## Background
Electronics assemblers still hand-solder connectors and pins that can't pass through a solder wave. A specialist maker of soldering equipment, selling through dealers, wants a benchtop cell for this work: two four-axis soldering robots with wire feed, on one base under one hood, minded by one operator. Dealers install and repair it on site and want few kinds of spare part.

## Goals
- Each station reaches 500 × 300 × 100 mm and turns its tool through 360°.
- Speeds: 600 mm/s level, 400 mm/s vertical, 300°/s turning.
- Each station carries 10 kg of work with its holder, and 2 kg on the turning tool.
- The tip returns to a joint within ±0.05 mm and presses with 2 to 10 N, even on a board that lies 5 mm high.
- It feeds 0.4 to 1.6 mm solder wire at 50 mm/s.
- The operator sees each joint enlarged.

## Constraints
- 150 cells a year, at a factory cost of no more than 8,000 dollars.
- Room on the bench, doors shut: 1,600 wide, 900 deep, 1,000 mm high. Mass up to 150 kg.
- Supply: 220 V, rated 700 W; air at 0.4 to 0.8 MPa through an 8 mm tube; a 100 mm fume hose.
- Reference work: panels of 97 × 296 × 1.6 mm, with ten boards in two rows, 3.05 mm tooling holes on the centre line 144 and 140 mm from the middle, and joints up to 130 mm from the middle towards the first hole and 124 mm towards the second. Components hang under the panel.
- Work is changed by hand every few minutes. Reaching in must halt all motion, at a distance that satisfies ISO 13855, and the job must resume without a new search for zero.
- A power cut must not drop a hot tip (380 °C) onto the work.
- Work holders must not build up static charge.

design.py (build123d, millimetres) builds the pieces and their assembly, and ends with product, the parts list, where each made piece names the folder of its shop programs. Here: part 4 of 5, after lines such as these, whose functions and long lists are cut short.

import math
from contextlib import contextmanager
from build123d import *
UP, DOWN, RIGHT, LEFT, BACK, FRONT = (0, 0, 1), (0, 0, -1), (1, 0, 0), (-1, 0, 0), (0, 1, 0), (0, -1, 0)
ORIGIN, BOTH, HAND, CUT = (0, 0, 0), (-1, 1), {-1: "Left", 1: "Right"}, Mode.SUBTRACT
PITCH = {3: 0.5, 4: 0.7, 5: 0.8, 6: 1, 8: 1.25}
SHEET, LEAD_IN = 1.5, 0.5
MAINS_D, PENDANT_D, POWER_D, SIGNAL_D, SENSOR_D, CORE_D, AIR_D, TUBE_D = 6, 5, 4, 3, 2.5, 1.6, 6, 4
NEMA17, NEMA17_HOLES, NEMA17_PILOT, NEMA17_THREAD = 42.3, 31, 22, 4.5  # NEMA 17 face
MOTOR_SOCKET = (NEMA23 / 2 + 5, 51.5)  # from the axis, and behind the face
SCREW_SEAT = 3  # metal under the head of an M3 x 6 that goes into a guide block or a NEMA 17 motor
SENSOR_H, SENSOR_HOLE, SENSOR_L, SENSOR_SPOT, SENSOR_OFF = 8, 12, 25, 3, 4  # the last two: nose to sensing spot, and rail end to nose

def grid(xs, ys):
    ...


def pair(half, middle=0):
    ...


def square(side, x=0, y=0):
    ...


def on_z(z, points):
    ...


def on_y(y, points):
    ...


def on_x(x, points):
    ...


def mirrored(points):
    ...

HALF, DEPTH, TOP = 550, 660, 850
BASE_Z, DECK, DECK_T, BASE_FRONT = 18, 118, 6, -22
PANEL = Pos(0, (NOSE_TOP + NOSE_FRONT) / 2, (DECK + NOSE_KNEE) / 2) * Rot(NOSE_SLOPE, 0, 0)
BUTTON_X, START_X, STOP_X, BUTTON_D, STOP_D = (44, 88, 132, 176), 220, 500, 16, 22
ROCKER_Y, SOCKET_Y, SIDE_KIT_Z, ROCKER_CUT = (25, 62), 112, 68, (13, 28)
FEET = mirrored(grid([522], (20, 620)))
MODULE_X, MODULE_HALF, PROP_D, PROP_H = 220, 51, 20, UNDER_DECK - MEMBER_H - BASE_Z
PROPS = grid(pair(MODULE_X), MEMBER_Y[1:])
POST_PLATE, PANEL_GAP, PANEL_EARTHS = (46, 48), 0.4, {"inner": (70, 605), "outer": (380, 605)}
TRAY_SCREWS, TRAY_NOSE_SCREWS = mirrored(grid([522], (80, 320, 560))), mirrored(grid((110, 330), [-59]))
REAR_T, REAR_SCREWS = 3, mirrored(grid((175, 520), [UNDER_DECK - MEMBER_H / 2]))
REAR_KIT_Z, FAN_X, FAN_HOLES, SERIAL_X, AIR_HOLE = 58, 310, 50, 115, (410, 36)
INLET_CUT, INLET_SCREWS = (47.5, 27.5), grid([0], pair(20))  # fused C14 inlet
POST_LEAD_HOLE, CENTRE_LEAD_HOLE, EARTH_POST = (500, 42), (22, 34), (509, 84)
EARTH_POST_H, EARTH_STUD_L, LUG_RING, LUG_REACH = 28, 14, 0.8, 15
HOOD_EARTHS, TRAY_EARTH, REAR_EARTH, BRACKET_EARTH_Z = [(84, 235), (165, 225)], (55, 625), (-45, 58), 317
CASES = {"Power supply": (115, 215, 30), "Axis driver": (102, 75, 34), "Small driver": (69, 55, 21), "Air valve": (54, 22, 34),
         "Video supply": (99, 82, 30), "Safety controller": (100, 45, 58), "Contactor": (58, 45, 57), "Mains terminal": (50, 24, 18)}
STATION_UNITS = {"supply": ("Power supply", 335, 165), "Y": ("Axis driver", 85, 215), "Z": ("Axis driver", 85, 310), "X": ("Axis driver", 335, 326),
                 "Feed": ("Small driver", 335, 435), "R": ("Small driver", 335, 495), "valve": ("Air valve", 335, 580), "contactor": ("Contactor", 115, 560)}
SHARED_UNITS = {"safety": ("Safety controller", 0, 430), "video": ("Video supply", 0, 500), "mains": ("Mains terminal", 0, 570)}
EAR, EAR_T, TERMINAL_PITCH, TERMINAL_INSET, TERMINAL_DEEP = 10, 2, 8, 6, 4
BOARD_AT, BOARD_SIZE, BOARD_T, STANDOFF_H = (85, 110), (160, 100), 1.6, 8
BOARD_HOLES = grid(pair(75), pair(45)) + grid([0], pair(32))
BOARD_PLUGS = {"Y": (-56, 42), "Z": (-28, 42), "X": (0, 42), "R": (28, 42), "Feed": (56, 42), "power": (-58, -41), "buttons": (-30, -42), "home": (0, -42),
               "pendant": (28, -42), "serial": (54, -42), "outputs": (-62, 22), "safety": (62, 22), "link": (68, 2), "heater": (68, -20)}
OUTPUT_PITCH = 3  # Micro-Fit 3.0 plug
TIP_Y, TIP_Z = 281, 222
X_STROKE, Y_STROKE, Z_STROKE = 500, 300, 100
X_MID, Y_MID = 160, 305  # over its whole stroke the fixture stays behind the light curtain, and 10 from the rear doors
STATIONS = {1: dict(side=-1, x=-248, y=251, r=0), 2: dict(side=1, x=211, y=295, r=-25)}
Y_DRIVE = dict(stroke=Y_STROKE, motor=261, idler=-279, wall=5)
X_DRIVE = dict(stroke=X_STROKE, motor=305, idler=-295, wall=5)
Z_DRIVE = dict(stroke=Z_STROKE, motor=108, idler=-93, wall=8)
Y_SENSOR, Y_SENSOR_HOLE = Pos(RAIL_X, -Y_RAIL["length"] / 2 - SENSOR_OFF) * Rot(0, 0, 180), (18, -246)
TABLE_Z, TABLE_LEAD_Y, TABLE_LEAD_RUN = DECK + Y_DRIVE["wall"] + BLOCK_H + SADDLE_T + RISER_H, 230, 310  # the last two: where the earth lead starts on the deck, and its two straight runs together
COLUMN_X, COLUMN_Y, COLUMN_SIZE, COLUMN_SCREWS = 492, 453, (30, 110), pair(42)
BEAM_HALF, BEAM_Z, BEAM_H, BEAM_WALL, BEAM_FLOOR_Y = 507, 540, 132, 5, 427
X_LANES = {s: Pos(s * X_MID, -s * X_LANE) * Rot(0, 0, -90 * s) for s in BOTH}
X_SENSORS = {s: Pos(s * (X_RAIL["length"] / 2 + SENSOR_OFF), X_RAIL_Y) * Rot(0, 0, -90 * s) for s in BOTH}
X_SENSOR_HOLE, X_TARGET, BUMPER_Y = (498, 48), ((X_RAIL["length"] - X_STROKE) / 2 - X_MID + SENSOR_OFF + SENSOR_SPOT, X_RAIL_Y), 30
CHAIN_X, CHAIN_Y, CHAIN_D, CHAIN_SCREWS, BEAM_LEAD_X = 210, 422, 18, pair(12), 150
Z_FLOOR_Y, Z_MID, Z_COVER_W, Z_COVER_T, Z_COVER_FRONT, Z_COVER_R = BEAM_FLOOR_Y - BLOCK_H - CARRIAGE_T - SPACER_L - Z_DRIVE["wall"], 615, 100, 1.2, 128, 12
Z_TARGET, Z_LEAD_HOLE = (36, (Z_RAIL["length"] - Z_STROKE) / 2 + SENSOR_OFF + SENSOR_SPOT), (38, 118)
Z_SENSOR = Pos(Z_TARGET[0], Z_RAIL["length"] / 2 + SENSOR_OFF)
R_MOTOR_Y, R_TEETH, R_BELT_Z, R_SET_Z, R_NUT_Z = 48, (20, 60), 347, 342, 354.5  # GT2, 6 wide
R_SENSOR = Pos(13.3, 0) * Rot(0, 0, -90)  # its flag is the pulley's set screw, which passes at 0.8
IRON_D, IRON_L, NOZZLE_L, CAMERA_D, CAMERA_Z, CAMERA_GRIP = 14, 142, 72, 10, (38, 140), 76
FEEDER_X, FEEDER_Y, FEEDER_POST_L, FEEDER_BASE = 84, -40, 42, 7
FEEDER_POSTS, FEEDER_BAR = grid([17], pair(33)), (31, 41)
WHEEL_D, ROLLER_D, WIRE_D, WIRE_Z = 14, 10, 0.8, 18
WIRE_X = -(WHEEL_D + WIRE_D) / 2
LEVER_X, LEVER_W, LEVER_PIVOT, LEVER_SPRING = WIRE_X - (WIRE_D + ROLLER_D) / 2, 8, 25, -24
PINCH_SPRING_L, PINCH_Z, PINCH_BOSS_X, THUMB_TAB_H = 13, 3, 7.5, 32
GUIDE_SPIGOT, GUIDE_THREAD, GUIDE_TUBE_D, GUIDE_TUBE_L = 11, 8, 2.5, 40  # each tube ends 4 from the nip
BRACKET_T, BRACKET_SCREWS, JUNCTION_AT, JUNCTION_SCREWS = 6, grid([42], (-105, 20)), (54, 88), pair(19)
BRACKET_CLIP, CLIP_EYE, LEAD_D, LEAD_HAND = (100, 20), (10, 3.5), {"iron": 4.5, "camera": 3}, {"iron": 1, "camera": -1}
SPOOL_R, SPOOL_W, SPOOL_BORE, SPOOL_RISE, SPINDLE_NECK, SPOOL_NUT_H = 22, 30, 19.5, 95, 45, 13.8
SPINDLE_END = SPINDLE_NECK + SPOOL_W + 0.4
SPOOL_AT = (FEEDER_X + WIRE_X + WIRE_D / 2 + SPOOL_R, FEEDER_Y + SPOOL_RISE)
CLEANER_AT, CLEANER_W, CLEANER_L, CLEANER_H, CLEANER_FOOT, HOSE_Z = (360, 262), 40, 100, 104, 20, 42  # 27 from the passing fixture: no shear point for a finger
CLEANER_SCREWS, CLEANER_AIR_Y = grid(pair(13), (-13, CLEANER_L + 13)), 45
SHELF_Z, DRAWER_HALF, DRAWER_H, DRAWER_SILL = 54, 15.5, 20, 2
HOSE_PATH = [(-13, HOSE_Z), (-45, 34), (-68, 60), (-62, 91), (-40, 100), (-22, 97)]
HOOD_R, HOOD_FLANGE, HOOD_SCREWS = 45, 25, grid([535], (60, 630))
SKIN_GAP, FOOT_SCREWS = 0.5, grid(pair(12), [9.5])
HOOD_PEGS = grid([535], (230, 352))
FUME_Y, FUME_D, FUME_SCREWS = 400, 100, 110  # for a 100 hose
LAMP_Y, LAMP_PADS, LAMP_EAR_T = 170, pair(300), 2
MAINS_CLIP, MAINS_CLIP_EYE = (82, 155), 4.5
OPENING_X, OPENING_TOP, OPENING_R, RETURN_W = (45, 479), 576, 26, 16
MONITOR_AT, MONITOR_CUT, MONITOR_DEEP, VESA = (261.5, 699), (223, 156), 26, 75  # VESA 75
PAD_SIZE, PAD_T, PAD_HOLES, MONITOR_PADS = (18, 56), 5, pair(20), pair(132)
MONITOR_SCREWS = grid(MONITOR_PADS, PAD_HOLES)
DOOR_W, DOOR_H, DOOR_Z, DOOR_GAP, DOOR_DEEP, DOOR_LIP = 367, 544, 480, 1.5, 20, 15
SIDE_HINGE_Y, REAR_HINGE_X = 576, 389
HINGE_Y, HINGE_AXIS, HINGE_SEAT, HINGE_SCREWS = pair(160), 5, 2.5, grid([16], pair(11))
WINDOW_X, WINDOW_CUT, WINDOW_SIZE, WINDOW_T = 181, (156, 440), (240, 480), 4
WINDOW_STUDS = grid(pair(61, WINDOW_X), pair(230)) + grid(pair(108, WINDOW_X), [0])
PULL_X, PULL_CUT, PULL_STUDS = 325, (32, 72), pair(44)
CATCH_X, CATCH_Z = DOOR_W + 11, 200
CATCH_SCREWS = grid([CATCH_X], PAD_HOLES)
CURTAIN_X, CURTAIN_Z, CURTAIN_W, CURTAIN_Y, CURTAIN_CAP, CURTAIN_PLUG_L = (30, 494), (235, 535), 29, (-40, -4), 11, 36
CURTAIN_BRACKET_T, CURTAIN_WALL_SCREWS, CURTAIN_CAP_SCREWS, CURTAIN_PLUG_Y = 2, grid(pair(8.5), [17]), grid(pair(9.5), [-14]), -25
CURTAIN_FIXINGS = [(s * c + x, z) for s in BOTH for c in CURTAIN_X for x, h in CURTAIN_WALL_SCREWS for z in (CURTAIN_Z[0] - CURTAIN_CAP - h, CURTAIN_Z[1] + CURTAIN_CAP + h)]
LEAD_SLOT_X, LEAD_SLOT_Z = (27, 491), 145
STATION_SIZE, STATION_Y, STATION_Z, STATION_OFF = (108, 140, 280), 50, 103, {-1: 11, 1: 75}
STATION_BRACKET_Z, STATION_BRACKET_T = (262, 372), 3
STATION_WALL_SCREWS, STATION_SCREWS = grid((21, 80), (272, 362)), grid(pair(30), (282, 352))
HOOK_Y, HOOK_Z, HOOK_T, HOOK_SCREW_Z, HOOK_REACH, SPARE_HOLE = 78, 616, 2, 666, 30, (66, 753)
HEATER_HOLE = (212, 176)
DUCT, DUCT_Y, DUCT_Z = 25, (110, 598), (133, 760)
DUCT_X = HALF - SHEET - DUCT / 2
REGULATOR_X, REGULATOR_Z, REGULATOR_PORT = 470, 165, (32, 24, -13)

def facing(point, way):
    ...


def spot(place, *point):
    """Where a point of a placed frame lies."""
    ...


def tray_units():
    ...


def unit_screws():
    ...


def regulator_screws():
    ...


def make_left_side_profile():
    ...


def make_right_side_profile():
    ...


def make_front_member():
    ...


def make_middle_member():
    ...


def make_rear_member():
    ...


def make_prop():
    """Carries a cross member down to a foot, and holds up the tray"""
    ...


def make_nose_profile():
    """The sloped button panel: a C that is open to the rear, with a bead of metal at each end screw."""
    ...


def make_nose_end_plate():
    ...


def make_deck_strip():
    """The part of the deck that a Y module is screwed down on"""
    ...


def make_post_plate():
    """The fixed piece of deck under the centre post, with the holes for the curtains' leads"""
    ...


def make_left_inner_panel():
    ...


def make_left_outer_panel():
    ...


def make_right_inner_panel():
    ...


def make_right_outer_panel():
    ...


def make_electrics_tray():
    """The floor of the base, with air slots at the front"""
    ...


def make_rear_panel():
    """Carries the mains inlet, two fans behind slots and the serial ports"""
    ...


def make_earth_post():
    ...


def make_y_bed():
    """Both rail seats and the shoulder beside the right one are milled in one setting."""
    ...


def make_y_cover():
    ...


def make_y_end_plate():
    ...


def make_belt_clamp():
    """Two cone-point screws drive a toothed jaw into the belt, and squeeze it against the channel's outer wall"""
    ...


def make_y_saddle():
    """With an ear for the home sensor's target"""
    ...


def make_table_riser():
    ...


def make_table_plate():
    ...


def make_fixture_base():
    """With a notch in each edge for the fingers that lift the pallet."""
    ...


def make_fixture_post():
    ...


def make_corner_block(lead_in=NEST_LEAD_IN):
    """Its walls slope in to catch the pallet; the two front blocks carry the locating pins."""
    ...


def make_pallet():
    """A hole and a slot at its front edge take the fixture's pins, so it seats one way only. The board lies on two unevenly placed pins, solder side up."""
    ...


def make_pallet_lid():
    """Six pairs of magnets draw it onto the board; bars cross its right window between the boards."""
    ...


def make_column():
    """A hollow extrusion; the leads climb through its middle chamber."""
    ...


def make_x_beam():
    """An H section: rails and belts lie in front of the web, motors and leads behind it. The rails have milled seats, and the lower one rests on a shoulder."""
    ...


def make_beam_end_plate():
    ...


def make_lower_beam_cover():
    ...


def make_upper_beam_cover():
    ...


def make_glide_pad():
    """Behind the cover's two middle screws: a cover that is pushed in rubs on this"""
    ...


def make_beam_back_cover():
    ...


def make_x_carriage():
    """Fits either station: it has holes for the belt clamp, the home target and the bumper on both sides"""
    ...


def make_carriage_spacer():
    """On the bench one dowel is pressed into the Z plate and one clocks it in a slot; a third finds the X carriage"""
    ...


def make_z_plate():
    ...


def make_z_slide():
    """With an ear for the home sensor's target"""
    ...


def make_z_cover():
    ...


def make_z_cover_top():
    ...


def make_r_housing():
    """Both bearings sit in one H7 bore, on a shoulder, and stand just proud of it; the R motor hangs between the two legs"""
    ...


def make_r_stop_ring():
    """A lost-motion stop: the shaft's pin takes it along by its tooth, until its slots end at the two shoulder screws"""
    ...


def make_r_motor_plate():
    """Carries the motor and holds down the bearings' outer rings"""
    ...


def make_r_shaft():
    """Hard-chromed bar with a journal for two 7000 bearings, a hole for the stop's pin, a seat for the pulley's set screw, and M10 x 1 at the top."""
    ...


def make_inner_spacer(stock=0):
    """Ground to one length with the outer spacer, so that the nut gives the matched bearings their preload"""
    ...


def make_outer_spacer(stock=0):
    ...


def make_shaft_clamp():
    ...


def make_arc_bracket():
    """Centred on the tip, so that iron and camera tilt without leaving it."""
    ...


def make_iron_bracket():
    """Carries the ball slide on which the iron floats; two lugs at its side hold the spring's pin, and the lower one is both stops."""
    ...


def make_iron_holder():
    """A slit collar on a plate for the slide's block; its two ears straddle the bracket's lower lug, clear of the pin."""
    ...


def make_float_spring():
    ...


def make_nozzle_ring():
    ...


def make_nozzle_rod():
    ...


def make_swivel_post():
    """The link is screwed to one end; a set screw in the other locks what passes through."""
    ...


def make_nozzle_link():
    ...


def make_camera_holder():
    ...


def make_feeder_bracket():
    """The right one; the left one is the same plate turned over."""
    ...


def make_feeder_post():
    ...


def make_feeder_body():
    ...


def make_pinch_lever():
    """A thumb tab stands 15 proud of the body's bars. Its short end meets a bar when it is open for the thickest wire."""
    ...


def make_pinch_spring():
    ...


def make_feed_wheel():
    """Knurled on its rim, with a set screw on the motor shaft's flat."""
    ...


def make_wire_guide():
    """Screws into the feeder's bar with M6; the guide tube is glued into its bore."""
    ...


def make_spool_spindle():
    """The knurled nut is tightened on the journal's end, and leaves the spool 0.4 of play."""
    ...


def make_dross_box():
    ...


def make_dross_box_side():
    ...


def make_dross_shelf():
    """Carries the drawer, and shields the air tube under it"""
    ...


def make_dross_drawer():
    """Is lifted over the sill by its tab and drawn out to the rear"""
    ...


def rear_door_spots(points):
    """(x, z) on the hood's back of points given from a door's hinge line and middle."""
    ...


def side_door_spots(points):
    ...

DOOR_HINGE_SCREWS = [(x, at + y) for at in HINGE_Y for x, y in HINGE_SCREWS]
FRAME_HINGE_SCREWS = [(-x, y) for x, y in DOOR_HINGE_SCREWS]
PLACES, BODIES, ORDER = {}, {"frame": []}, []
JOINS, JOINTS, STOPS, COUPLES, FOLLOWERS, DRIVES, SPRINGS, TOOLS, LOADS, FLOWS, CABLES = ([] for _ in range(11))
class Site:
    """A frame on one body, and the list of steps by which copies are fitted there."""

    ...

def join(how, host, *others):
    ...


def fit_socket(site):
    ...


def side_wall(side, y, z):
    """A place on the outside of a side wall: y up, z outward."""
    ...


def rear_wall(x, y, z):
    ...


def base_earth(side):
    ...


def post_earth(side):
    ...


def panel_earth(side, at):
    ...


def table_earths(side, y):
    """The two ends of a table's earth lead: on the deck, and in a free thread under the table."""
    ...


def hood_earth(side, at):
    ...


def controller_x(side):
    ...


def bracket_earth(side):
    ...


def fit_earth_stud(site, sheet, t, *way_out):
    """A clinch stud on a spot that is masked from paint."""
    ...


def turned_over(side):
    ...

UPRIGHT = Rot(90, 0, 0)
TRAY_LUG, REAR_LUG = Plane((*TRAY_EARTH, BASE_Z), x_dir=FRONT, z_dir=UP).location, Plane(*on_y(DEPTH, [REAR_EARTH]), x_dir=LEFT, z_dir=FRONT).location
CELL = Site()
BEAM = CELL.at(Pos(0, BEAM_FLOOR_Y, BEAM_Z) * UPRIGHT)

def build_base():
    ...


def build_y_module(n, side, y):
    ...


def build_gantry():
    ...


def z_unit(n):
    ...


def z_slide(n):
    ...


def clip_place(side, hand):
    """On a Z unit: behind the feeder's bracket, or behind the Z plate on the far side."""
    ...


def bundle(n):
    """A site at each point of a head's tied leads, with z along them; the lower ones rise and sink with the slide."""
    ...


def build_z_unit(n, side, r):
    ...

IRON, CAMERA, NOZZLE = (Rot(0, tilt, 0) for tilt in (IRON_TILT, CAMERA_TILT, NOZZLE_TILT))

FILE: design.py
def build_feeder(n, side, site):
    """The site lies on the front of the feeder's bracket."""
    place, feed, pinch = Pos(side * FEEDER_X, FEEDER_Y, FEEDER_POST_L) * Rot(0, 0, 90 - 90 * side), f"Feed{n}", f"pinch lever {n}"
    site.at(place).fit("Feeder post", on_z(-FEEDER_POST_L, FEEDER_POSTS))
    with site.at(place).bench(f"feeder {n}", travel=45) as bench:
        wheel, lever, middle = bench.at(body=f"feed wheel {n}"), bench.at(Pos(LEVER_X, 0, FEEDER_BASE), pinch), FEEDER_BASE + PINCH_Z
        body = bench.put("Feeder body")
        unit = bench.step([bench.place("Small motor"), wheel.place("Small motor rotor")], DOWN)
        bench.screw("Cap screw M3x6", on_z(SCREW_SEAT, square(NEMA17_HOLES)))
        wheel.put("Feed wheel")
        wheel.fit("Set screw M3x4", [(6, 0, 12)], RIGHT, 5)
        arm = lever.put("Pinch lever")
        bench.fit("Shoulder screw", [(LEVER_X, LEVER_PIVOT, FEEDER_BASE)], travel=20)
        top = lever.at(Pos(0, 0, LEVER_W))
        _, roller = top.step([top.place("Pinch roller hub"), top.at(body=f"pinch roller {n}").place("Pinch roller")])
        top.screw("Cap screw M3x12", [(0, 0, 5.5)])
        spring = bench.put("Pinch spring", facing((LEVER_X - LEVER_W / 2, LEVER_SPRING, middle), LEFT), LEFT)
        seat = (LEVER_X - LEVER_W / 2 - PINCH_SPRING_L, LEVER_SPRING, middle)
        bench.fit("Square nut", [seat], LEFT)  # the body's floor keeps it from turning, so the screw sets the pinch from the outer side
        bench.screw("Cap screw M3x40", [(PINCH_BOSS_X, LEVER_SPRING, middle)], RIGHT)
        for s in BOTH:
            mouth = bench.at(facing((WIRE_X, s * FEEDER_BAR[1], WIRE_Z), (0, s, 0)))
            join("glue", mouth.put("Wire guide", travel=15), mouth.put("Guide tube", Pos(0, 0, GUIDE_SPIGOT - GUIDE_THREAD), travel=50))
        inlet = bench.at(Plane((WIRE_X, side * FEEDER_BAR[1], WIRE_Z), x_dir=RIGHT, z_dir=(0, side, 0)).location)
        inlet.put("Wire sensor", travel=10)
        inlet.screw("Set screw M3x4", [(7.5, 0, 9)], RIGHT)
        bench.joint(feed, "hinge", wheel.body)
        bench.joint(pinch, "hinge", pinch, (LEVER_X, LEVER_PIVOT, middle), DOWN, range=[0, 3])
        top.joint(f"pinch roller {n}", "hinge", f"pinch roller {n}", (0, 0, 3))
        SPRINGS.append({"copy": spring, "from": lever.on(-LEVER_W / 2, LEVER_SPRING, PINCH_Z), "to": bench.on(*seat)})
        DRIVES.append({"joint": feed, "by": unit, "rated": 0.28, "peak": 0.4, "speed": 410})  # 50 mm of wire a second
    site.at(place).screw("Cap screw M4x55", on_z(FEEDER_BASE, FEEDER_POSTS))
    reel = site.at(Pos(side * SPOOL_AT[0], SPOOL_AT[1]))
    reel.put("Spool spindle")
    reel.screw("Button screw M5x16", [(0, 0, -BRACKET_T)], DOWN)
    spool = reel.put("Solder spool", Pos(0, 0, SPINDLE_NECK), travel=45)
    reel.put("Spool nut", facing((0, 0, SPINDLE_END + SPOOL_NUT_H), DOWN))
    wire = reel.wind("Solder wire", Pos(0, 0, FEEDER_POST_L + WIRE_Z) * turned_over(side), "threaded")
    join("linked", spool, wire)
    STOPS.extend([{"joint": pinch, "at": 0, "between": [roller, wire]}, {"joint": pinch, "at": 3, "between": [arm, body]}])


def build_cleaner(n, side):
    site = CELL.at(Pos(side * CLEANER_AT[0], CLEANER_AT[1], DECK))
    with site.bench(f"tip cleaner {n}", travel=20) as bench:
        box = bench.put("Dross box")
        shelf = bench.put("Dross shelf", way=RIGHT, travel=45)
        join("weld", box, shelf, *[bench.put("Dross box side", Pos(s * (CLEANER_W - SHEET) / 2, 0), (s, 0, 0)) for s in BOTH])  # TIG
        mouth = facing((0, HOSE_PATH[-1][0] + 6.5, HOSE_PATH[-1][1]), BACK)
        bench.step([bench.place("Hose fitting", Pos(0, 0, HOSE_Z)), bench.place("Jointed hose", Pos(0, 0, HOSE_Z)), bench.place("Hose nozzle", mouth)], FRONT)
        bench.fit("Shaft nut", [(0, SHEET, HOSE_Z)], BACK)
        bench.go_on((0, 0, -60))
    site.screw("Button screw M4x6", on_z(SHEET, CLEANER_SCREWS))
    join("rests", shelf, site.put("Dross drawer", travel=DRAWER_SILL + 0.5))
    site.go_on((0, CLEANER_L + 5, 0))
    FLOWS.append({"of": "air", "bar": 6, "in": site.point(0, 8, HOSE_Z), "out": site.at(mouth).point(0, 0, 14), "bore": 1.5})


def build_electrics():
    outside = DEPTH + REAR_T
    with CELL.bench("rear panel", BACK, 60) as bench:
        panel = bench.put("Rear panel", Pos(0, DEPTH))
        bench.put("Mains inlet", rear_wall(0, outside, REAR_KIT_Z), BACK, 55)
        bench.screw("Button screw M3x6", [(x, outside + 3, REAR_KIT_Z + z) for x, z in INLET_SCREWS], BACK)
        for x in pair(SERIAL_X):
            fit_socket(bench.at(rear_wall(x, outside, REAR_KIT_Z)))
        fit_earth_stud(bench.at(REAR_LUG), panel, REAR_T)
        bench.put_all("Fan", [Pos(x, DEPTH, REAR_KIT_Z) * UPRIGHT for x in pair(FAN_X)], FRONT)
        bench.screw("Button screw M4x12", on_y(outside, mirrored(square(FAN_HOLES, FAN_X, REAR_KIT_Z))), BACK)
        join("press", panel, *bench.fit("Grommet", on_y(outside, [AIR_HOLE]), BACK))
    CELL.screw("Button screw M4x10", on_y(outside, REAR_SCREWS), BACK)
    floor = CELL.at(Pos(0, 0, BASE_Z))
    with floor.bench("electrics", DOWN, 70) as bench:
        tray, posts = bench.put("Electrics tray"), [(s * BOARD_AT[0] + x, BOARD_AT[1] + y) for s in BOTH for x, y in BOARD_HOLES]
        join("press", tray, *bench.put_all("Standoff", [Pos(x, y, -SHEET) for x, y in posts], DOWN))
        join("press", tray, *bench.fit("Clinch nut", on_z(-SHEET, unit_screws()), DOWN))
        fit_earth_stud(Site(steps=bench.steps).at(TRAY_LUG), tray, SHEET)
        bench.step([bench.place(name, Pos(x, y)) for name, x, y in tray_units()])
        bench.screw("Button screw M4x6", on_z(EAR_T, unit_screws()))
        bench.put_all("Motion board", [Pos(s * BOARD_AT[0], BOARD_AT[1], STANDOFF_H - SHEET) for s in BOTH])
        bench.screw("Cap screw M3x6", on_z(STANDOFF_H - SHEET + BOARD_T, posts))
    floor.screw("Button screw M4x8", on_z(-SHEET, TRAY_SCREWS + TRAY_NOSE_SCREWS), DOWN)
    floor.put_all("Foot", [Pos(x, y, -SHEET) for x, y in FEET + PROPS], DOWN, 12)

def door_frames():
    """For each door: the wall it hangs in, and its frame, with x from the hinge line to the pull and z outward."""
    sides = [(s, Plane((s * HALF, SIDE_HINGE_Y, DOOR_Z), x_dir=FRONT, z_dir=(s, 0, 0))) for s in BOTH]
    return sides + [(0, Plane((s * REAR_HINGE_X, DEPTH, DOOR_Z), x_dir=(-s, 0, 0), z_dir=BACK)) for s in BOTH]


def build_hood():
    catches = []
    CELL.screw("Cap screw M5x8", on_z(DECK, mirrored(HOOD_PEGS)))  # their heads locate the hood
    with CELL.bench("hood", travel=650) as bench:
        walls = {0: bench.put("Hood skin"), -1: bench.put("Left hood side", way=LEFT), 1: bench.put("Right hood side", way=RIGHT)}
        returns = bench.put_all("Post return", [Pos(s * x, 0) for s in BOTH for x in (OPENING_X[0] - SHEET / 2, OPENING_X[1] + SHEET / 2)], BACK)
        join("weld", walls[0], walls[-1], walls[1], *returns, bench.put("Post foot", way=BACK))  # TIG stitches, ground flush outside
        join("press", walls[0], *bench.fit("Clinch nut", on_y(SHEET, CURTAIN_FIXINGS), BACK),
             *bench.fit("Clinch nut", on_y(DEPTH - SHEET, rear_door_spots(FRAME_HINGE_SCREWS) + regulator_screws()), FRONT))
        join("weld", walls[0], *bench.put_all("Weld pad", [Pos(middle + x, SHEET, MONITOR_AT[1]) * UPRIGHT for middle in pair(MONITOR_AT[0]) for x in MONITOR_PADS], BACK))
        ceiling, roof = bench.at(Pos(0, LAMP_Y, TOP - SHEET)), bench.at(Pos(0, FUME_Y, TOP))
        join("weld", walls[0], *ceiling.put_all("Weld pad", [Pos(x, 0) for x in LAMP_PADS], DOWN))
        join("press", walls[0], *roof.fit("Clinch nut", on_z(-SHEET, square(FUME_SCREWS)), DOWN))
        for s in BOTH:
            join("press", walls[s], *bench.fit("Clinch nut", on_x(s * (HALF - SHEET), side_door_spots(FRAME_HINGE_SCREWS) + [(HOOK_Y, HOOK_SCREW_Z)]), (-s, 0, 0)))
        seats = [(wall, bench.at(Pos(0, 0, CATCH_Z) * plane.location)) for wall, plane in door_frames()]
        for wall, catch in seats:
            join("weld", walls[wall], catch.put("Weld pad", Pos(CATCH_X, 0, -SHEET), DOWN))
        for wall, catch in seats:
            catches.append(catch.put("Door switch", way=DOWN))
            catch.fit("Button screw M4x8", on_z(-SHEET - PAD_T - 3.5, CATCH_SCREWS), DOWN, 40)
        ceiling.put("Work light", Pos(0, 0, -PAD_T), DOWN)
        ceiling.screw("Button screw M4x6", on_z(-PAD_T - LAMP_EAR_T, grid(LAMP_PADS, PAD_HOLES)), DOWN)
        roof.put("Fume spigot")
        roof.screw("Button screw M4x6", on_z(SHEET, square(FUME_SCREWS)))
        for n, station in STATIONS.items():
            fascia = bench.at(Pos(station["side"] * MONITOR_AT[0], SHEET, MONITOR_AT[1]))
            fascia.step([fascia.place("Monitor"), fascia.place("Monitor screen", Pos(0, 1.5, 3) * UPRIGHT)], BACK)
            fascia.put("Monitor bracket", way=BACK)
            fascia.screw("Button screw M4x8", on_y(MONITOR_DEEP + SHEET, square(VESA)), BACK)
            fascia.screw("Button screw M4x6", on_y(PAD_T + SHEET, MONITOR_SCREWS), BACK)
        for s in BOTH:
            out, inward, below = (s, 0, 0), (-s, 0, 0), [(-s * 80, 0, 0), (0, 0, -150)]
            ducts = bench.put_all("Upright duct", [Pos(s * DUCT_X, y + DUCT / 2, DUCT_Z[0]) for y in DUCT_Y], inward)
            join("glue", walls[s], *ducts, bench.put("Level duct", Pos(s * DUCT_X, DUCT_Y[1], DUCT_Z[0] + DUCT / 2) * UPRIGHT, inward))  # self-adhesive backs
            join("press", walls[s], *bench.fit("Grommet", on_x(s * HALF, [HEATER_HOLE]), out))
            for at in HOOD_EARTHS:
                fit_earth_stud(bench.at(hood_earth(s, at)), walls[s], SHEET, *below)
            grip = bench.at(Plane((s * (HALF - SHEET), *MAINS_CLIP), x_dir=(0, s, 0), z_dir=inward).location)
            join("press", walls[s], grip.put("Clip stud", Pos(0, 0, -SHEET), DOWN, 12))
            grip.put("Mains lead clip", travel=12)
            grip.go_on(*below)
            grip.fit("Nut M4", [(0, 0, 2)])
            grip.go_on(*below)
            bracket = bench.put(f"{HAND[s]} controller bracket", Pos(s * HALF, 0), out)
            bench.put("Nut plate", Pos(s * (HALF - SHEET - PAD_T / 2), 0), inward)
            bench.screw("Button screw M4x10", on_x(s * (HALF + STATION_BRACKET_T), STATION_WALL_SCREWS), out)
            fit_earth_stud(bench.at(bracket_earth(s)), bracket, STATION_BRACKET_T)
    for s in BOTH:
        CELL.screw("Button screw M5x8", [(s * x, y, DECK + SHEET) for x, y in HOOD_SCREWS])
        CELL.go_on((0, 0, 270), (-s * 100, 0, 0), (0, -DEPTH, 0))
        post = CELL.at(post_earth(s))
        post.put("Earth lug")
        post.go_on((-s * 100, 0, 0), (0, -200, 0))
        post.screw("Button screw M5x8", [(0, 0, LUG_RING)])
        post.go_on((0, 0, 20), (-s * 100, 0, 0), (0, -200, 0))
    CELL.screw("Button screw M5x20", on_z(DECK + PAD_T, FOOT_SCREWS))
    CELL.go_on((0, 35, 0), (100, 0, 0), (0, -150, 0))
    CELL.put("Air regulator", Pos(REGULATOR_X, DEPTH, REGULATOR_Z), BACK)
    CELL.screw("Button screw M4x6", on_y(DEPTH + 2, regulator_screws()), BACK)
    return catches


def build_door(name, plane, catch):
    frame = CELL.at(plane.location)
    door = frame.at(body=name)
    with door.bench(name) as bench:
        pan = bench.put("Door")
        join("press", pan, *bench.put_all("Window stud", [facing(p, DOWN) for p in on_z(0, WINDOW_STUDS)]), *bench.fit("Clinch nut", on_z(-SHEET, DOOR_HINGE_SCREWS), DOWN, 5))
        bench.go_on(bench.way((DOOR_LIP, 0, 0)), bench.way((0, 0, -DOOR_DEEP)))  # under the lip, with an offset punch
        bench.put("Window", Pos(0, 0, -SHEET), DOWN)
        bench.put("Door pull", Pos(PULL_X, 0))
        bench.fit("Dome nut", on_z(-SHEET - WINDOW_T, WINDOW_STUDS) + on_z(-SHEET, grid([PULL_X], PULL_STUDS)), DOWN)
    for y in HINGE_Y:
        leaves = frame.step([frame.place("Frame leaf", Pos(0, y)), door.place("Door leaf", Pos(0, y))])
    frame.screw("Button screw M4x6", on_z(HINGE_SEAT, FRAME_HINGE_SCREWS))
    door.screw("Button screw M4x6", on_z(HINGE_SEAT, DOOR_HINGE_SCREWS))
    frame.joint(name, "hinge", name, (0, HINGE_Y[0], HINGE_AXIS), FRONT, range=[0, 180])
    STOPS.extend([{"joint": name, "at": 0, "between": [pan, catch]}, {"joint": name, "at": 180, "between": leaves}])


def build_curtain(x, looks):
    site, t, middle = CELL.at(Pos(x, 0)), CURTAIN_BRACKET_T, sum(CURTAIN_Y) / 2
    ends = [site.at(Pos(0, 0, z + s * CURTAIN_CAP) * turned_over(s)) for z, s in zip(CURTAIN_Z, BOTH)]
    bar = Pos(0, middle) * Rot(0, 0, 90 - 90 * looks)
    with site.bench(f"curtain at {x}", FRONT) as bench:
        caps = [Site(end.body, end.frame, bench.steps) for end in ends]
        caps[0].put("Curtain bracket")
        bench.step([bench.place("Curtain bar", bar), bench.place("Curtain lens", bar * Pos(CURTAIN_W / 2 - 2, 0, sum(CURTAIN_Z) / 2) * Rot(0, 90, 0)),
                    *[cap.place("Curtain cap") for cap in caps], caps[0].place("Curtain plug", Pos(0, CURTAIN_PLUG_Y))], travel=40)
        caps[1].put("Curtain bracket")
        for cap in caps:
            cap.screw("Button screw M3x8", on_z(t, CURTAIN_CAP_SCREWS))
    CELL.screw("Button screw M4x6", [end.point(u, -t, z) for end in ends for u, z in CURTAIN_WALL_SCREWS], FRONT)


def pendant_place(side):
    return side_wall(side, HOOK_Y, HOOK_Z) * Pos(0, HOOK_T, 6)


def build_side_units(n, side):
    width, deep, height = STATION_SIZE
    case = CELL.at(Pos(controller_x(side), STATION_Y, STATION_Z))
    front = case.at(Pos(0, 0, height / 2) * UPRIGHT)
    case.step([case.place("Controller case"), front.place("Controller panel", Pos(0, 0, -2)), front.place("Controller display", Pos(0, 72)),
               *[front.place("Controller key", Pos(x, 38)) for x in (-18, 0, 18)], front.place("Controller switch", Pos(28, -37)),
               *[case.place("Controller foot", Pos(x, y)) for x, y in grid(pair(44), (16, deep - 16))]], FRONT)
    case.screw("Button screw M4x8", [(x, deep + STATION_BRACKET_T, z - STATION_Z) for x, z in STATION_SCREWS], BACK)
    wall = CELL.at(side_wall(side, HOOK_Y, HOOK_Z))
    hook = wall.put("Pendant hook")
    wall.screw("Button screw M4x6", [(0, HOOK_SCREW_Z - HOOK_Z, HOOK_T)])
    held = CELL.at(pendant_place(side))
    parts = [held.place("Pendant"), held.place("Pendant screen", Pos(0, -57, 29)), held.place("Pendant keypad", Pos(0, -143, 29))]
    ORDER.append({"put": parts, "path": [[0, 0, 12], [side * 40, 0, 0]]})
    join("rests", hook, parts[0])


build_base()
for n, station in STATIONS.items():
    build_cleaner(n, station["side"])
    build_y_module(n, station["side"], station["y"])
build_gantry()
for n, station in STATIONS.items():
    build_z_unit(n, station["side"], station["r"])
build_electrics()
DOOR_CATCHES = build_hood()
for n, station in STATIONS.items():
    build_curtain(station["side"] * CURTAIN_X[0], station["side"])
    build_curtain(station["side"] * CURTAIN_X[1], -station["side"])
    build_side_units(n, station["side"])
for door_name, (_, door_plane), door_catch in zip(("left door", "right door", "left rear door", "right rear door"), door_frames(), DOOR_CATCHES):
    build_door(door_name, door_plane, door_catch)


# ================================================================ cables and tubes
RUBBER, GREY, RED, EARTH, AIR, PTFE = "black rubber", "grey plastic", "#b02018 plastic", "#7fb020 plastic", "#2a6fd0 plastic", "white plastic"
LOW_RUN, HIGH_RUN, ROOF_RUN, BEAM_RUN = 66, 89, 780, 490
COLUMN_LANES = grid((-4.5, 0, 4.5), (-4.5, 0, 4.5))
# The free loops that hang from each Z unit, as (x from the R shaft, y, z), from the top down
HEAD_LOOPS = {1: dict(iron=[(111, 320, 557), (103, 302, 495), (84, 287, 442)], camera=[(-124, 274, 356)], tube=[(-124, 262, 352), (-100, 264, 331)]),
              2: dict(iron=[(50, 262, 390)], camera=[(-92, 320, 554), (-108, 320, 520), (-164, 320, 502), (-196, 320, 463), (-172, 322, 398)], tube=[(10, 243, 358), (-44, 273, 330)])}


def cable(d, finish, *through):
    CABLES.append({"d": d, "finish": finish, "through": list(through)})


def heading(site, point, way):
    return [*site.on(*point), site.way(tuple(way))]


def lay(d, finish, *corners, site=CELL):
    """A fixed cable along straight runs, bent to 3.5 diameters at each corner."""
    spots = [Vector(p) for p in corners]
    runs = [b - a for a, b in zip(spots, spots[1:])]
    through = [heading(site, spots[0], runs[0].normalized())]
    for corner, before, after in zip(spots[1:], runs, runs[1:]):
        reach = min(3.5 * d, before.length * (0.95 if before is runs[0] else 0.48), after.length * (0.95 if after is runs[-1] else 0.48))
        through += [heading(site, corner + run.normalized() * s * reach, run.normalized()) for s, run in zip(BOTH, (before, after))]
    cable(d, finish, *through, heading(site, spots[-1], runs[-1].normalized()))


def terminal(unit, k, side=1):
    name, x, y = {**STATION_UNITS, **SHARED_UNITS}[unit]
    return (x if unit in SHARED_UNITS else side * x) + side * k * TERMINAL_PITCH, y + CASES[name][1] / 2 - TERMINAL_INSET, BASE_Z + CASES[name][2] - TERMINAL_DEEP


def plug(name, side, x=0):
    return side * BOARD_AT[0] + BOARD_PLUGS[name][0] + x, BOARD_AT[1] + BOARD_PLUGS[name][1], BASE_Z - SHEET + STANDOFF_H + BOARD_T


def across(start, end, level):
    """Up from a terminal, then level, along y and along x, to the point over or under the end."""
    knee = [(start[0], end[1], level)] * (min(abs(start[k] - end[k]) for k in (0, 1)) > 38)
    return [start, (*start[:2], level), *knee, (*end[:2], level), end]


def twin(start, end, level):
    """24 V and 0 V, in 1.5 mm2 each."""
    for colour, aside in zip((RED, RUBBER), pair(SIGNAL_D / 2)):
        lay(SIGNAL_D, colour, *across(*[(x + aside, y, z) for x, y, z in (start, end)], level + aside))


def into_lug(place, *runs):
    return [spot(place, LUG_REACH + run, 0, 2) for run in (*runs, 0)]


def wire_mains():
    """Terminals of the block: 0 from the inlet, -1 to the main rocker, 1 switched, -2 the heaters behind both contactors, 2 earth."""
    inlet = terminal("mains", 0)
    lay(MAINS_D, RUBBER, inlet, (*inlet[:2], REAR_KIT_Z), (0, DEPTH + REAR_T - 50, REAR_KIT_Z))
    for y, source, load in zip(ROCKER_Y, (("mains", -1), ("mains", 1)), (("mains", 1), ("video", -2))):
        for start, level, z in ((source, HIGH_RUN, SIDE_KIT_Z + 8), (load, HIGH_RUN - 6, SIDE_KIT_Z - 6)):
            lay(MAINS_D, RUBBER, *across(terminal(*start), (80 - HALF, y), level)[:-1], (20 - HALF, y, z))
    for source, load in ((("mains", 1), ("contactor", 3, 1)), (("contactor", -3, 1), ("contactor", 3, -1)), (("contactor", -3, -1), ("mains", -2))):
        lay(MAINS_D, RUBBER, *across(terminal(*source), terminal(*load), HIGH_RUN + 8))
    lay(SIGNAL_D, EARTH, *across(terminal("mains", 2), into_lug(TRAY_LUG, 22)[0], REAR_KIT_Z), *into_lug(TRAY_LUG))
    lay(SIGNAL_D, EARTH, *across(terminal("mains", 2), (into_lug(REAR_LUG, 15)[0][0], 605), REAR_KIT_Z + 6)[:-1], *into_lug(REAR_LUG, 15))


def wire_base(s):
    lay(MAINS_D, RUBBER, *across(terminal("mains", 1), terminal("supply", 2, s), HIGH_RUN - 6))
    for at in PANEL_EARTHS.values():
        lug = into_lug(panel_earth(s, at), 90, 25)
        lay(SIGNAL_D, EARTH, *across(terminal("mains", 2), lug[0], HIGH_RUN + 4)[:-1], *lug[1:])
    lug = into_lug(base_earth(s), 70, 25)
    lay(SIGNAL_D, EARTH, *across(terminal("mains", 2), lug[0], HIGH_RUN + 4)[:-1], *lug[1:])
    twin(terminal("contactor", 2, s), terminal("supply", 0, s), HIGH_RUN)
    twin(terminal("contactor", 1, s), terminal("contactor", 0, -s), HIGH_RUN - 3 + 3 * s)
    lay(SIGNAL_D, RED, *across(terminal("safety", 0), terminal("contactor", -2, s), HIGH_RUN - 3))  # coil
    lay(SENSOR_D, GREY, *across(terminal("safety", 3, s), terminal("contactor", -2, s), HIGH_RUN - 6))  # mirror contact
    lay(SIGNAL_D, RED, *across(terminal("supply", -2, s), plug("power", s), LOW_RUN - 6))
    for k, colour in enumerate((RED, RUBBER)):
        lay(CORE_D, colour, *across(terminal("supply", -1 - k, s), (s * (FAN_X + 28.5), DEPTH - 15), LOW_RUN + 8 + 2 * k)[:-1])
        lay(CORE_D, colour, *across(terminal("valve", k, s), plug("outputs", s, (k + 0.5) * OUTPUT_PITCH), HIGH_RUN - 10 + 2 * k))
    chain = [("contactor", -1, -s), *[(driver, k, s) for driver in ("R", "Feed", "X", "Z", "Y") for k in (-1, 0)]]
    for source, load in zip(chain[::2], chain[1::2]):
        twin(terminal(*source), terminal(*load), HIGH_RUN if source == chain[0] else LOW_RUN)
    for k, driver in enumerate(("Y", "Z", "X", "R", "Feed")):
        lay(SIGNAL_D, GREY, *across(terminal(driver, -2, s), plug(driver, s), LOW_RUN + 4 + 3 * k))
    motor = (s * MODULE_X, Y_MID + Y_DRIVE["motor"] - MOTOR_SOCKET[0], DECK - MOTOR_SOCKET[1])
    lay(POWER_D, RUBBER, *across(terminal("Y", 2, s), (motor[0], motor[1] - 40), motor[2])[:-1], motor)
    bed = Pos(s * MODULE_X, Y_MID, DECK + Y_DRIVE["wall"] + SENSOR_H / 2)
    lay(SENSOR_D, GREY, *across(plug("home", s, 3), spot(bed, *Y_SENSOR_HOLE), LOW_RUN + 10), spot(bed * Y_SENSOR, 0, SENSOR_L))
    for k, x in enumerate((*BUTTON_X, START_X)):
        behind = spot(PANEL, s * x, 0, -44)
        lay(SENSOR_D, GREY, *across(plug("buttons", s, s * 2.5 * (k - 2)), (s * x, 40 + 4 * k), behind[2])[:-1], behind, spot(PANEL, s * x, 0, -22))
    x = s * (BUTTON_X[-1] + SENSOR_D)  # the reset button's second contact
    behind = spot(PANEL, x, 0, -44)
    lay(SENSOR_D, GREY, *across(terminal("safety", 3, s), (x, 90), HIGH_RUN - 6)[:-1], (x, 10, behind[2]), behind, spot(PANEL, x, 0, -22))
    behind = spot(PANEL, s * STOP_X, 0, -44)
    lay(SIGNAL_D, GREY, *across(terminal("safety", 2, s), (s * STOP_X, 100), HIGH_RUN)[:-1], (s * STOP_X, 10, behind[2]), behind, spot(PANEL, s * STOP_X, 0, -25))
    lay(SIGNAL_D, GREY, *across(plug("safety", s), terminal("safety", 1, s), HIGH_RUN - 3))
    start = plug("pendant", s)
    lay(SIGNAL_D, GREY, start, (*start[:2], SIDE_KIT_Z), (s * (HALF - 14), SOCKET_Y, SIDE_KIT_Z))
    lay(SIGNAL_D, GREY, *across(plug("serial", s), (s * SERIAL_X, 590), HIGH_RUN - 6)[:-1], (s * SERIAL_X, 625, REAR_KIT_Z), (s * SERIAL_X, DEPTH + REAR_T - 14, REAR_KIT_Z))
    # air: regulator, valve, jointed hose
    (_, x, y), port, inlet, low, row = STATION_UNITS["valve"], CASES["Air valve"][1] / 2, AIR_HOLE[0] + s * AIR_D / 2, AIR_HOLE[1], 617 - s * 3.5
    outlet = (REGULATOR_X - REGULATOR_PORT[0], DEPTH + REGULATOR_PORT[1], REGULATOR_Z + REGULATOR_PORT[2] - s * 4)
    lay(AIR_D, AIR, outlet, (inlet, *outlet[1:]), (inlet, outlet[1], low), (inlet, row, low), (s * x, row, low), (s * x, y + port, low))
    riser = (s * CLEANER_AT[0], CLEANER_AT[1] + CLEANER_AIR_Y)
    lay(AIR_D, AIR, (s * x, y - port, low), (s * x, 545, low), (s * 372, 532, 74), (s * 372, 340, 74), (*riser, 74), (*riser, DECK + HOSE_Z), (riser[0], CLEANER_AT[1] + 9, DECK + HOSE_Z))


def wire_table(n, s, y):
    """The table's earth lead lies on the deck and rolls along in a loop."""
    start, end = [into_lug(lug)[0] for lug in table_earths(s, y)]
    x, low, high = start[0], start[2], end[2]
    bend, radius, table = (start[1] + end[1] + TABLE_LEAD_RUN) / 2, (high - low) / 2, CELL.at(body=f"table {n}")
    cable(SIGNAL_D, EARTH, heading(CELL, start, BACK), heading(table, (x, bend, low), BACK), heading(table, (x, bend + radius, low + radius), UP),
          heading(table, (x, bend, high), FRONT), heading(table, end, FRONT))


def wire_gantry(s):
    roof, lanes = BEAM_Z + BEAM_H / 2, iter(COLUMN_LANES)

    def climb(start):
        """Across the base and up the column into the beam."""
        u, v = next(lanes)
        x = s * (COLUMN_X + u)
        return [*across(start, (x, COLUMN_Y + v, DECK + 30), HIGH_RUN - 6 - u), (x, COLUMN_Y + 10 + v, BEAM_RUN - 60)], u, v

    for d, finish, start in [(POWER_D, RUBBER, terminal(driver, 2, s)) for driver in ("Z", "R", "Feed")] + [(SENSOR_D, GREY, plug(name, s, -2.5)) for name in ("home", "outputs")]:
        way, u, v = climb(start)
        x, y, z = s * (BEAM_LEAD_X + u), way[-1][1] + 4, roof + 15 + v
        lay(d, finish, *way, (*way[-1][:2], BEAM_RUN + u), (x, y, BEAM_RUN + u), (x, y, z), (x, CHAIN_Y + u, z), (s * (CHAIN_X - 20), CHAIN_Y + u, z))
    way, u, v = climb(terminal("X", 2, s))
    x, y, z = BEAM.at(X_LANES[s]).point(0, X_DRIVE["motor"] - MOTOR_SOCKET[0], -X_DRIVE["wall"] - MOTOR_SOCKET[1])
    lay(POWER_D, RUBBER, *way, (*way[-1][:2], BEAM_RUN), (x - s * 25, y, BEAM_RUN), (x - s * 25, y, z), (x, y, z))
    way, u, v = climb(plug("home", s))
    hole = BEAM.point(s * X_SENSOR_HOLE[0], X_SENSOR_HOLE[1], SENSOR_H / 2)
    lay(SENSOR_D, GREY, *way, (hole[0], way[-1][1], hole[2]), hole, BEAM.at(X_SENSORS[s]).point(0, SENSOR_L, SENSOR_H / 2))


def wire_head(n, s, x, r):
    carriage, slide = CELL.at(Pos(x, 0), f"carriage {n}"), z_slide(n)
    head, iron = slide.at(Rot(0, 0, r), f"head {n}"), slide.at(Rot(0, 0, r), f"iron {n}")
    out, inward, back = (s, 0, 0), (-s, 0, 0), Z_FLOOR_Y + Z_DRIVE["wall"]
    box, level = s * JUNCTION_AT[0], Z_MID + JUNCTION_AT[1]
    under, over = pair(13, level)
    fixed, moving, low = CHAIN_X + 20, s * (x + box) + 16, BEAM_Z + BEAM_H / 2 + CHAIN_D / 2 + 1
    bend, radius = (X_STROKE / 2 + 6 + fixed + moving) / 2, (level - low) / 2
    cable(CHAIN_D, "black plastic", heading(CELL, (s * fixed, CHAIN_Y, low), out), heading(carriage, (s * bend - x, CHAIN_Y, low), out),
          heading(carriage, (s * (bend + radius) - x, CHAIN_Y, low + radius), UP), heading(carriage, (s * bend - x, CHAIN_Y, level), inward),
          heading(carriage, (s * moving - x, CHAIN_Y, level), inward))
    y, z = back + MOTOR_SOCKET[1], Z_MID + Z_DRIVE["motor"] - MOTOR_SOCKET[0]
    lay(POWER_D, RUBBER, (box, y, under), (box, y, z - 18), (0, y, z - 18), (0, y, z), site=carriage)
    lay(SENSOR_D, GREY, (box, back + 58, level + 9), (box, back + 76, level + 9), (s * 26.5, back + 76, level + 9), site=carriage)  # brake
    y, z, edge = back - 6.5, Z_MID + FEEDER_Y - s * (NEMA17 / 2 + 5), s * 116
    lay(SIGNAL_D, RUBBER, (box + s * 8, back + 10, under), (box + s * 8, back + 10, 660), (edge, back + 10, 660), (edge, back + 10, z - s * 22), (edge, y - 4, z - s * 22),
        (s * FEEDER_X, y, z - s * 22), (s * FEEDER_X, y, z), site=carriage)
    # R motor and sensor: through the Z plate, then in a loop under the cover
    lead_z = Z_MID + Z_LEAD_HOLE[1]
    for d, finish, u, ends in ((POWER_D, RUBBER, 2, [((s * 41, R_MOTOR_Y, 370), DOWN), ((s * 41, R_MOTOR_Y, 313), DOWN), ((s * (NEMA17 / 2 + 5), R_MOTOR_Y, 298.5), inward)]),
                               (SENSOR_D, GREY, -2, [((47, 0, 375), DOWN), ((47, 0, 349), DOWN), (spot(R_SENSOR, 0, SENSOR_L, 341), LEFT)])):
        lane = s * (Z_LEAD_HOLE[0] + u)
        cable(d, finish, heading(carriage, (lane + s * 5, back + 22, over), UP), heading(carriage, (lane, back + 4, lead_z), FRONT), heading(carriage, (lane, back - 30, lead_z), FRONT),
              heading(carriage, (lane, TIP_Y, lead_z - 30), DOWN), *[heading(slide, *end) for end in ends])
    u, y, z = Z_LEAD_HOLE[0], Z_FLOOR_Y - SENSOR_H / 2, lead_z + 2.5
    over_motor = [(u, back + 14, z + 20), (-u - 5, back + 14, z + 20)] * (s < 0)
    lay(SENSOR_D, GREY, (u - 2, y, Z_MID + spot(Z_SENSOR, 0, SENSOR_L)[1]), (u, y, z), (u + 3 * (s > 0), back + 14, z), *over_motor, (s * (u + 5), back + 14, over), site=carriage)
    y, z = back - FEEDER_POST_L - WIRE_Z + 6, Z_MID + FEEDER_Y + FEEDER_BAR[1] + 12
    lay(SENSOR_D, GREY, (s * (FEEDER_X + WIRE_X), y, z), (s * (FEEDER_X + WIRE_X), back - 16, z), (edge, back - 16, z + 10), (edge, back + 28, z + 10),
        (box, back + 28, z + 10), (box, back + 28, under), site=carriage)
    # iron and camera: one lead goes round the feeder's bracket, the other behind the Z plate to the far side
    ways = {s: [(s * 127, back - 4, 622), (s * 124, back - 26, 560)], -s: [(-s * 92, back - 21, 618)]}
    loops = {name: [carriage.on(*p) for p in points] for name, points in HEAD_LOOPS[n].items()}
    ends = {"iron": heading(iron.at(IRON), (0, 0, IRON_L), DOWN), "camera": heading(head.at(CAMERA), (0, 0, CAMERA_Z[1]), DOWN)}
    for name, hand in LEAD_HAND.items():
        clip = [heading(z_unit(n).at(clip_place(s, hand)), (hand * u, *CLIP_EYE), (-hand, 0, 0)) for u in (6, -8)]
        tied = [heading(site, (0, TUBE_D / 2, 0), UP) for site in bundle(n) if hand == s]
        cable(LEAD_D[name], RUBBER, heading(carriage, (box + 6 * hand, back + 16, under), DOWN), *clip, *[carriage.on(*p) for p in ways[hand]], *tied, *loops[name], ends[name])
    outlet = (s * (FEEDER_X + WIRE_X), back - FEEDER_POST_L - WIRE_Z, Z_MID + FEEDER_Y - FEEDER_BAR[1] - GUIDE_SPIGOT)
    tied = [heading(site, (0, -LEAD_D["iron"] / 2, 0), UP) for site in bundle(n)]
    cable(TUBE_D, PTFE, heading(carriage, outlet, DOWN), *tied, *loops["tube"], heading(iron.at(NOZZLE), (0, 0, NOZZLE_L), DOWN))

def wire_hood(s):
    duct, (front, rear), roof = s * DUCT_X, (y + DUCT / 2 for y in DUCT_Y), BEAM_Z + BEAM_H / 2

    def through_deck(start, hole, u, v, z):
        return across(start, (s * (hole[0] + u), hole[1] + v, z), HIGH_RUN)

    for x, slot, hole in zip(CURTAIN_X, LEAD_SLOT_X, (CENTRE_LEAD_HOLE, POST_LEAD_HOLE)):
        spare = [(-32, 34, 178), (-62, 32, 178), (-62, 22, LEAD_SLOT_Z)] * (s < 0 and hole == CENTRE_LEAD_HOLE)
        lay(POWER_D, RUBBER, *through_deck(terminal("safety", 2, s), hole, -2, -3, LEAD_SLOT_Z + 6), *spare, (s * slot, 12, LEAD_SLOT_Z), (s * x, CURTAIN_PLUG_Y, LEAD_SLOT_Z + 6),
            (s * x, CURTAIN_PLUG_Y, CURTAIN_Z[0] - CURTAIN_CAP - CURTAIN_PLUG_L))
    # the two door switches of a side are in series
    z, y, x = DOOR_Z + CATCH_Z, SIDE_HINGE_Y - CATCH_X, s * (REAR_HINGE_X - CATCH_X)
    lay(SENSOR_D, GREY, *through_deck(terminal("safety", 1, s), POST_LEAD_HOLE, 3, -3, 161), (duct, 85, 161), (duct, front + 3, 161), (duct, front + 3, z + 9), (duct, y - 9, z + 9))
    lane, back = s * (HALF - DOOR_DEEP - 4), DEPTH - DOOR_DEEP - 4
    lay(SENSOR_D, GREY, (lane, y, z + 13), (lane, y, ROOF_RUN), (lane, back, ROOF_RUN), (x, back, ROOF_RUN), (x, back, z + 13))
    # monitor: 12 V in
    x, y, z = s * (MONITOR_AT[0] + 80), SHEET + MONITOR_DEEP, MONITOR_AT[1] + 70
    lay(SIGNAL_D, RUBBER, *through_deck(terminal("video", 1, s), POST_LEAD_HOLE, -3, 2, 177), (duct, 85, 177), (duct, front, 177), (duct, front, ROOF_RUN), (x, front, ROOF_RUN), (x, y, z))
    if s > 0:  # the work light's 12 V climb behind the centre post
        way = through_deck(terminal("video", 0), CENTRE_LEAD_HOLE, 3, 2, ROOF_RUN)
        lay(SIGNAL_D, RUBBER, *way, *on_x(way[-1][0], grid((70, LAMP_Y - 15), [TOP - 12])))
    x, lane = x - s * 15, duct - s * 3
    lay(SIGNAL_D, RUBBER, (x, y, z), (x, front + 8, ROOF_RUN + 5), (lane, front + 8, ROOF_RUN + 5), (lane, rear, ROOF_RUN + 5), (lane, rear, 641), (lane, 594, 641), (s * 510, 550, 641),
        (s * 480, 492, roof + 3), (s * (CHAIN_X + 5), 492, roof + 3), (s * (CHAIN_X + 5), CHAIN_Y + 13, roof + 6))
    # temperature controller: mains in through its clip, ready, alarm and heat-enable leads to the board, heater and thermocouple out
    (y, z), x, back = HEATER_HOLE, controller_x(s), STATION_Y + STATION_SIZE[1]
    gripped = [(s * (HALF - SHEET - MAINS_CLIP_EYE), MAINS_CLIP[0] + v, 145) for v in (-36, 16)]
    lay(MAINS_D, RUBBER, *through_deck(terminal("mains", -2), POST_LEAD_HOLE, 2, 2, 145), *gripped, (duct + s * 3, DUCT_Y[0] - 2, 145), (duct + s * 3, 250, 145), (duct, 250, z),
        (s * 520, y, z - 3), (x, y, z - 3), (x, back, z - 3))
    lay(SENSOR_D, GREY, *through_deck(plug("heater", s), POST_LEAD_HOLE, -1.4, 5, 145), (duct - s * 4, 70, 145), (duct - s * 4, 234, 145), (duct - s * 4, 234, z),
        (s * 528, y + 4.8, z), (x + s * 10, y + 4.8, z), (x + s * 10, back, z))
    x += s * 20
    lay(MAINS_D, RUBBER, (x, back, z + 3), (x, y, z + 3), (s * 520, y, z + 3), (lane, 266, z + 6), (lane, 266, 145), (lane, rear + 3, 145), (lane, rear + 3, 625), (lane, 592, 625), (s * 520, 570, 625), (s * 520, 500, 625),
        (s * 480, 500, roof + 3), (s * (CHAIN_X - 5), 500, roof + 3), (s * (CHAIN_X - 5), CHAIN_Y + 13, roof + 6))
    # earth: from the post to the hood, and from the hood to the controller's bracket
    first, second = (into_lug(hood_earth(s, at), 18) for at in HOOD_EARTHS)
    bend, start = into_lug(post_earth(s), 11)
    lay(SIGNAL_D, RUBBER, start, bend, (*bend[:2], 190), *first)
    x, y = controller_x(s) - s * 25, y - 4.6
    lay(SIGNAL_D, EARTH, *reversed(into_lug(bracket_earth(s), 60)), (x, y, z + 26), (x, y, z), (s * 528, y, z), (s * 528, HOOD_EARTHS[1][0] + 15, z), *second)
    gap = s * (HALF + 8.1)
    cable(PENDANT_D, RUBBER, heading(CELL.at(pendant_place(s)), (0, -222, 3), FRONT), heading(CELL, (gap, HOOK_Y, 380), DOWN), heading(CELL, (gap, HOOK_Y, 250), DOWN),
          CELL.on(gap, 140, 140), CELL.on(gap, 205, 105), CELL.on(s * 588, 200, 90), CELL.on(s * 606, 132, 80), heading(CELL.at(side_wall(s, SOCKET_Y, SIDE_KIT_Z)), (0, 0, 40), DOWN))


wire_mains()
lay(SIGNAL_D, RED, *across(terminal("safety", 0), terminal("supply", 1), HIGH_RUN + 4))
lay(SIGNAL_D, GREY, *across(plug("link", -1), plug("link", 1), LOW_RUN - 12))
for n, station in STATIONS.items():
    wire_base(station["side"])
    wire_table(n, station["side"], station["y"])
    wire_gantry(station["side"])
    wire_head(n, station["side"], station["x"], station["r"])
    wire_hood(station["side"])


# ================================================================ product
ALU, EXTRUDED, ALU_SHEET, STEEL = "aluminium 6061-T6", "aluminium 6063-T6", "aluminium 5052-H32", "steel DC01"
STAINLESS, TURNED, SHAFT_STEEL, LAMINATE = "stainless steel 304", "stainless steel 303", "alloy steel 42CrMo4", "phenolic laminate"
SILVER, BLACK, HOOD_PAINT, COVER_PAINT = "anodised aluminium", "black plastic", "#d6d1c2 paint", "#e6e8e0 paint"
SCREW_STANDARDS = {"Cap": "ISO4762", "Button": "ISO7380", "Flat": "ISO10642", "Set": "ISO4026"}


def copies(piece, shape):
    return [place * shape for place in PLACES[piece]]


def made(name, material, finish, **more):
    return {name: {"folder": name.lower().replace(" ", "_"), "material": material, "finish": finish, **more}}


def bought(name, finish, **more):
    return {"bought": name, "finish": finish, **more}


def thread(d, start, end, pitch=None, male=False):
    return {"male": male, "d": d, "pitch": pitch or PITCH[d], "from": list(start), "to": list(end)}


def tapped(d, mouths, way, depth):
    return [thread(d, p, Vector(p) + Vector(way) * depth) for p in mouths]


def screws():
    named = [(name, name.split()) for name in PLACES]
    return {name: {"bought": f"{SCREW_STANDARDS[words[0]]} {words[2]}"} for name, words in named if words[0] in SCREW_STANDARDS and words[1:2] == ["screw"]}


def both(seconds, **moves):
    return {"move": {f"{axis}{n}": value[n - 1] if isinstance(value, tuple) else value for axis, value in moves.items() for n in STATIONS}, "seconds": seconds}


if __name__ == "__main__":
    assembly = Compound(children=[
        *copies("Left side profile", make_left_side_profile()),  # Left side profile
        *copies("Right side profile", make_right_side_profile()),  # Right side profile
        *copies("Front member", make_front_member()),  # Front member
        *copies("Middle member", make_middle_member()),  # Middle member
        *copies("Rear member", make_rear_member()),  # Rear member
        *copies("Nose profile", make_nose_profile()),  # Nose profile
        *copies("Nose end plate", make_nose_end_plate()),  # Nose end plate
        *copies("Prop", make_prop()),  # Prop
        *copies("Deck strip", make_deck_strip()),  # Deck strip
        *copies("Post plate", make_post_plate()),  # Post plate
        *copies("Left inner panel", make_left_inner_panel()),  # Left inner panel
        *copies("Left outer panel", make_left_outer_panel()),  # Left outer panel
        *copies("Right inner panel", make_right_inner_panel()),  # Right inner panel
        *copies("Right outer panel", make_right_outer_panel()),  # Right outer panel
        *copies("Electrics tray", make_electrics_tray()),  # Electrics tray
        *copies("Rear panel", make_rear_panel()),  # Rear panel
        *copies("Earth post", make_earth_post()),  # Earth post
        *copies("Y bed", make_y_bed()),  # Y bed
        *copies("Y cover", make_y_cover()),  # Y cover
        *copies("Y end plate", make_y_end_plate()),  # Y end plate
        *copies("Belt clamp", make_belt_clamp()),  # Belt clamp
        *copies("Y saddle", make_y_saddle()),  # Y saddle
        *copies("Table riser", make_table_riser()),  # Table riser
        *copies("Table plate", make_table_plate()),  # Table plate
        *copies("Fixture base", make_fixture_base()),  # Fixture base
        *copies("Fixture post", make_fixture_post()),  # Fixture post
        *copies("Corner block", make_corner_block()),  # Corner block
        *copies("Pallet", make_pallet()),  # Pallet
        *copies("Pallet lid", make_pallet_lid()),  # Pallet lid
        *copies("Column", make_column()),  # Column
        *copies("X beam", make_x_beam()),  # X beam
        *copies("Beam end plate", make_beam_end_plate()),  # Beam end plate
        *copies("Lower beam cover", make_lower_beam_cover()),  # Lower beam cover
        *copies("Upper beam cover", make_upper_beam_cover()),  # Upper beam cover
        *copies("Glide pad", make_glide_pad()),  # Glide pad
        *copies("Beam back cover", make_beam_back_cover()),  # Beam back cover
        *copies("X carriage", make_x_carriage()),  # X carriage
        *copies("Carriage spacer", make_carriage_spacer()),  # Carriage spacer
        *copies("Z plate", make_z_plate()),  # Z plate
        *copies("Z slide", make_z_slide()),  # Z slide
        *copies("Z cover", make_z_cover()),  # Z cover
        *copies("Z cover top", make_z_cover_top()),  # Z cover top
        *copies("R housing", make_r_housing()),  # R housing
        *copies("R motor plate", make_r_motor_plate()),  # R motor plate
        *copies("R shaft", make_r_shaft()),  # R shaft
        *copies("R stop ring", make_r_stop_ring()),  # R stop ring
        *copies("Inner spacer", make_inner_spacer()),  # Inner spacer
        *copies("Outer spacer", make_outer_spacer()),  # Outer spacer
        *copies("Shaft clamp", make_shaft_clamp()),  # Shaft clamp
        *copies("Arc bracket", make_arc_bracket()),  # Arc bracket
        *copies("Iron bracket", make_iron_bracket()),  # Iron bracket
        *copies("Iron holder", make_iron_holder()),  # Iron holder
        *copies("Nozzle ring", make_nozzle_ring()),  # Nozzle ring
        *copies("Nozzle rod", make_nozzle_rod()),  # Nozzle rod
        *copies("Swivel post", make_swivel_post()),  # Swivel post
        *copies("Nozzle link", make_nozzle_link()),  # Nozzle link
        *copies("Camera holder", make_camera_holder()),  # Camera holder
        *copies("Float spring", make_float_spring()),  # Float spring
        *copies("Pinch spring", make_pinch_spring()),  # Pinch spring
        *copies("Feeder bracket", make_feeder_bracket()),  # Feeder bracket
        *copies("Feeder post", make_feeder_post()),  # Feeder post
        *copies("Feeder body", make_feeder_body()),  # Feeder body
        *copies("Pinch lever", make_pinch_lever()),  # Pinch lever
        *copies("Feed wheel", make_feed_wheel()),  # Feed wheel
        *copies("Wire guide", make_wire_guide()),  # Wire guide
        *copies("Spool spindle", make_spool_spindle()),  # Spool spindle
        *copies("Dross box", make_dross_box()),  # Dross box
        *copies("Dross box side", make_dross_box_side()),  # Dross box side
        *copies("Dross shelf", make_dross_shelf()),  # Dross shelf
        *copies("Dross drawer", make_dross_drawer()),  # Dross drawer
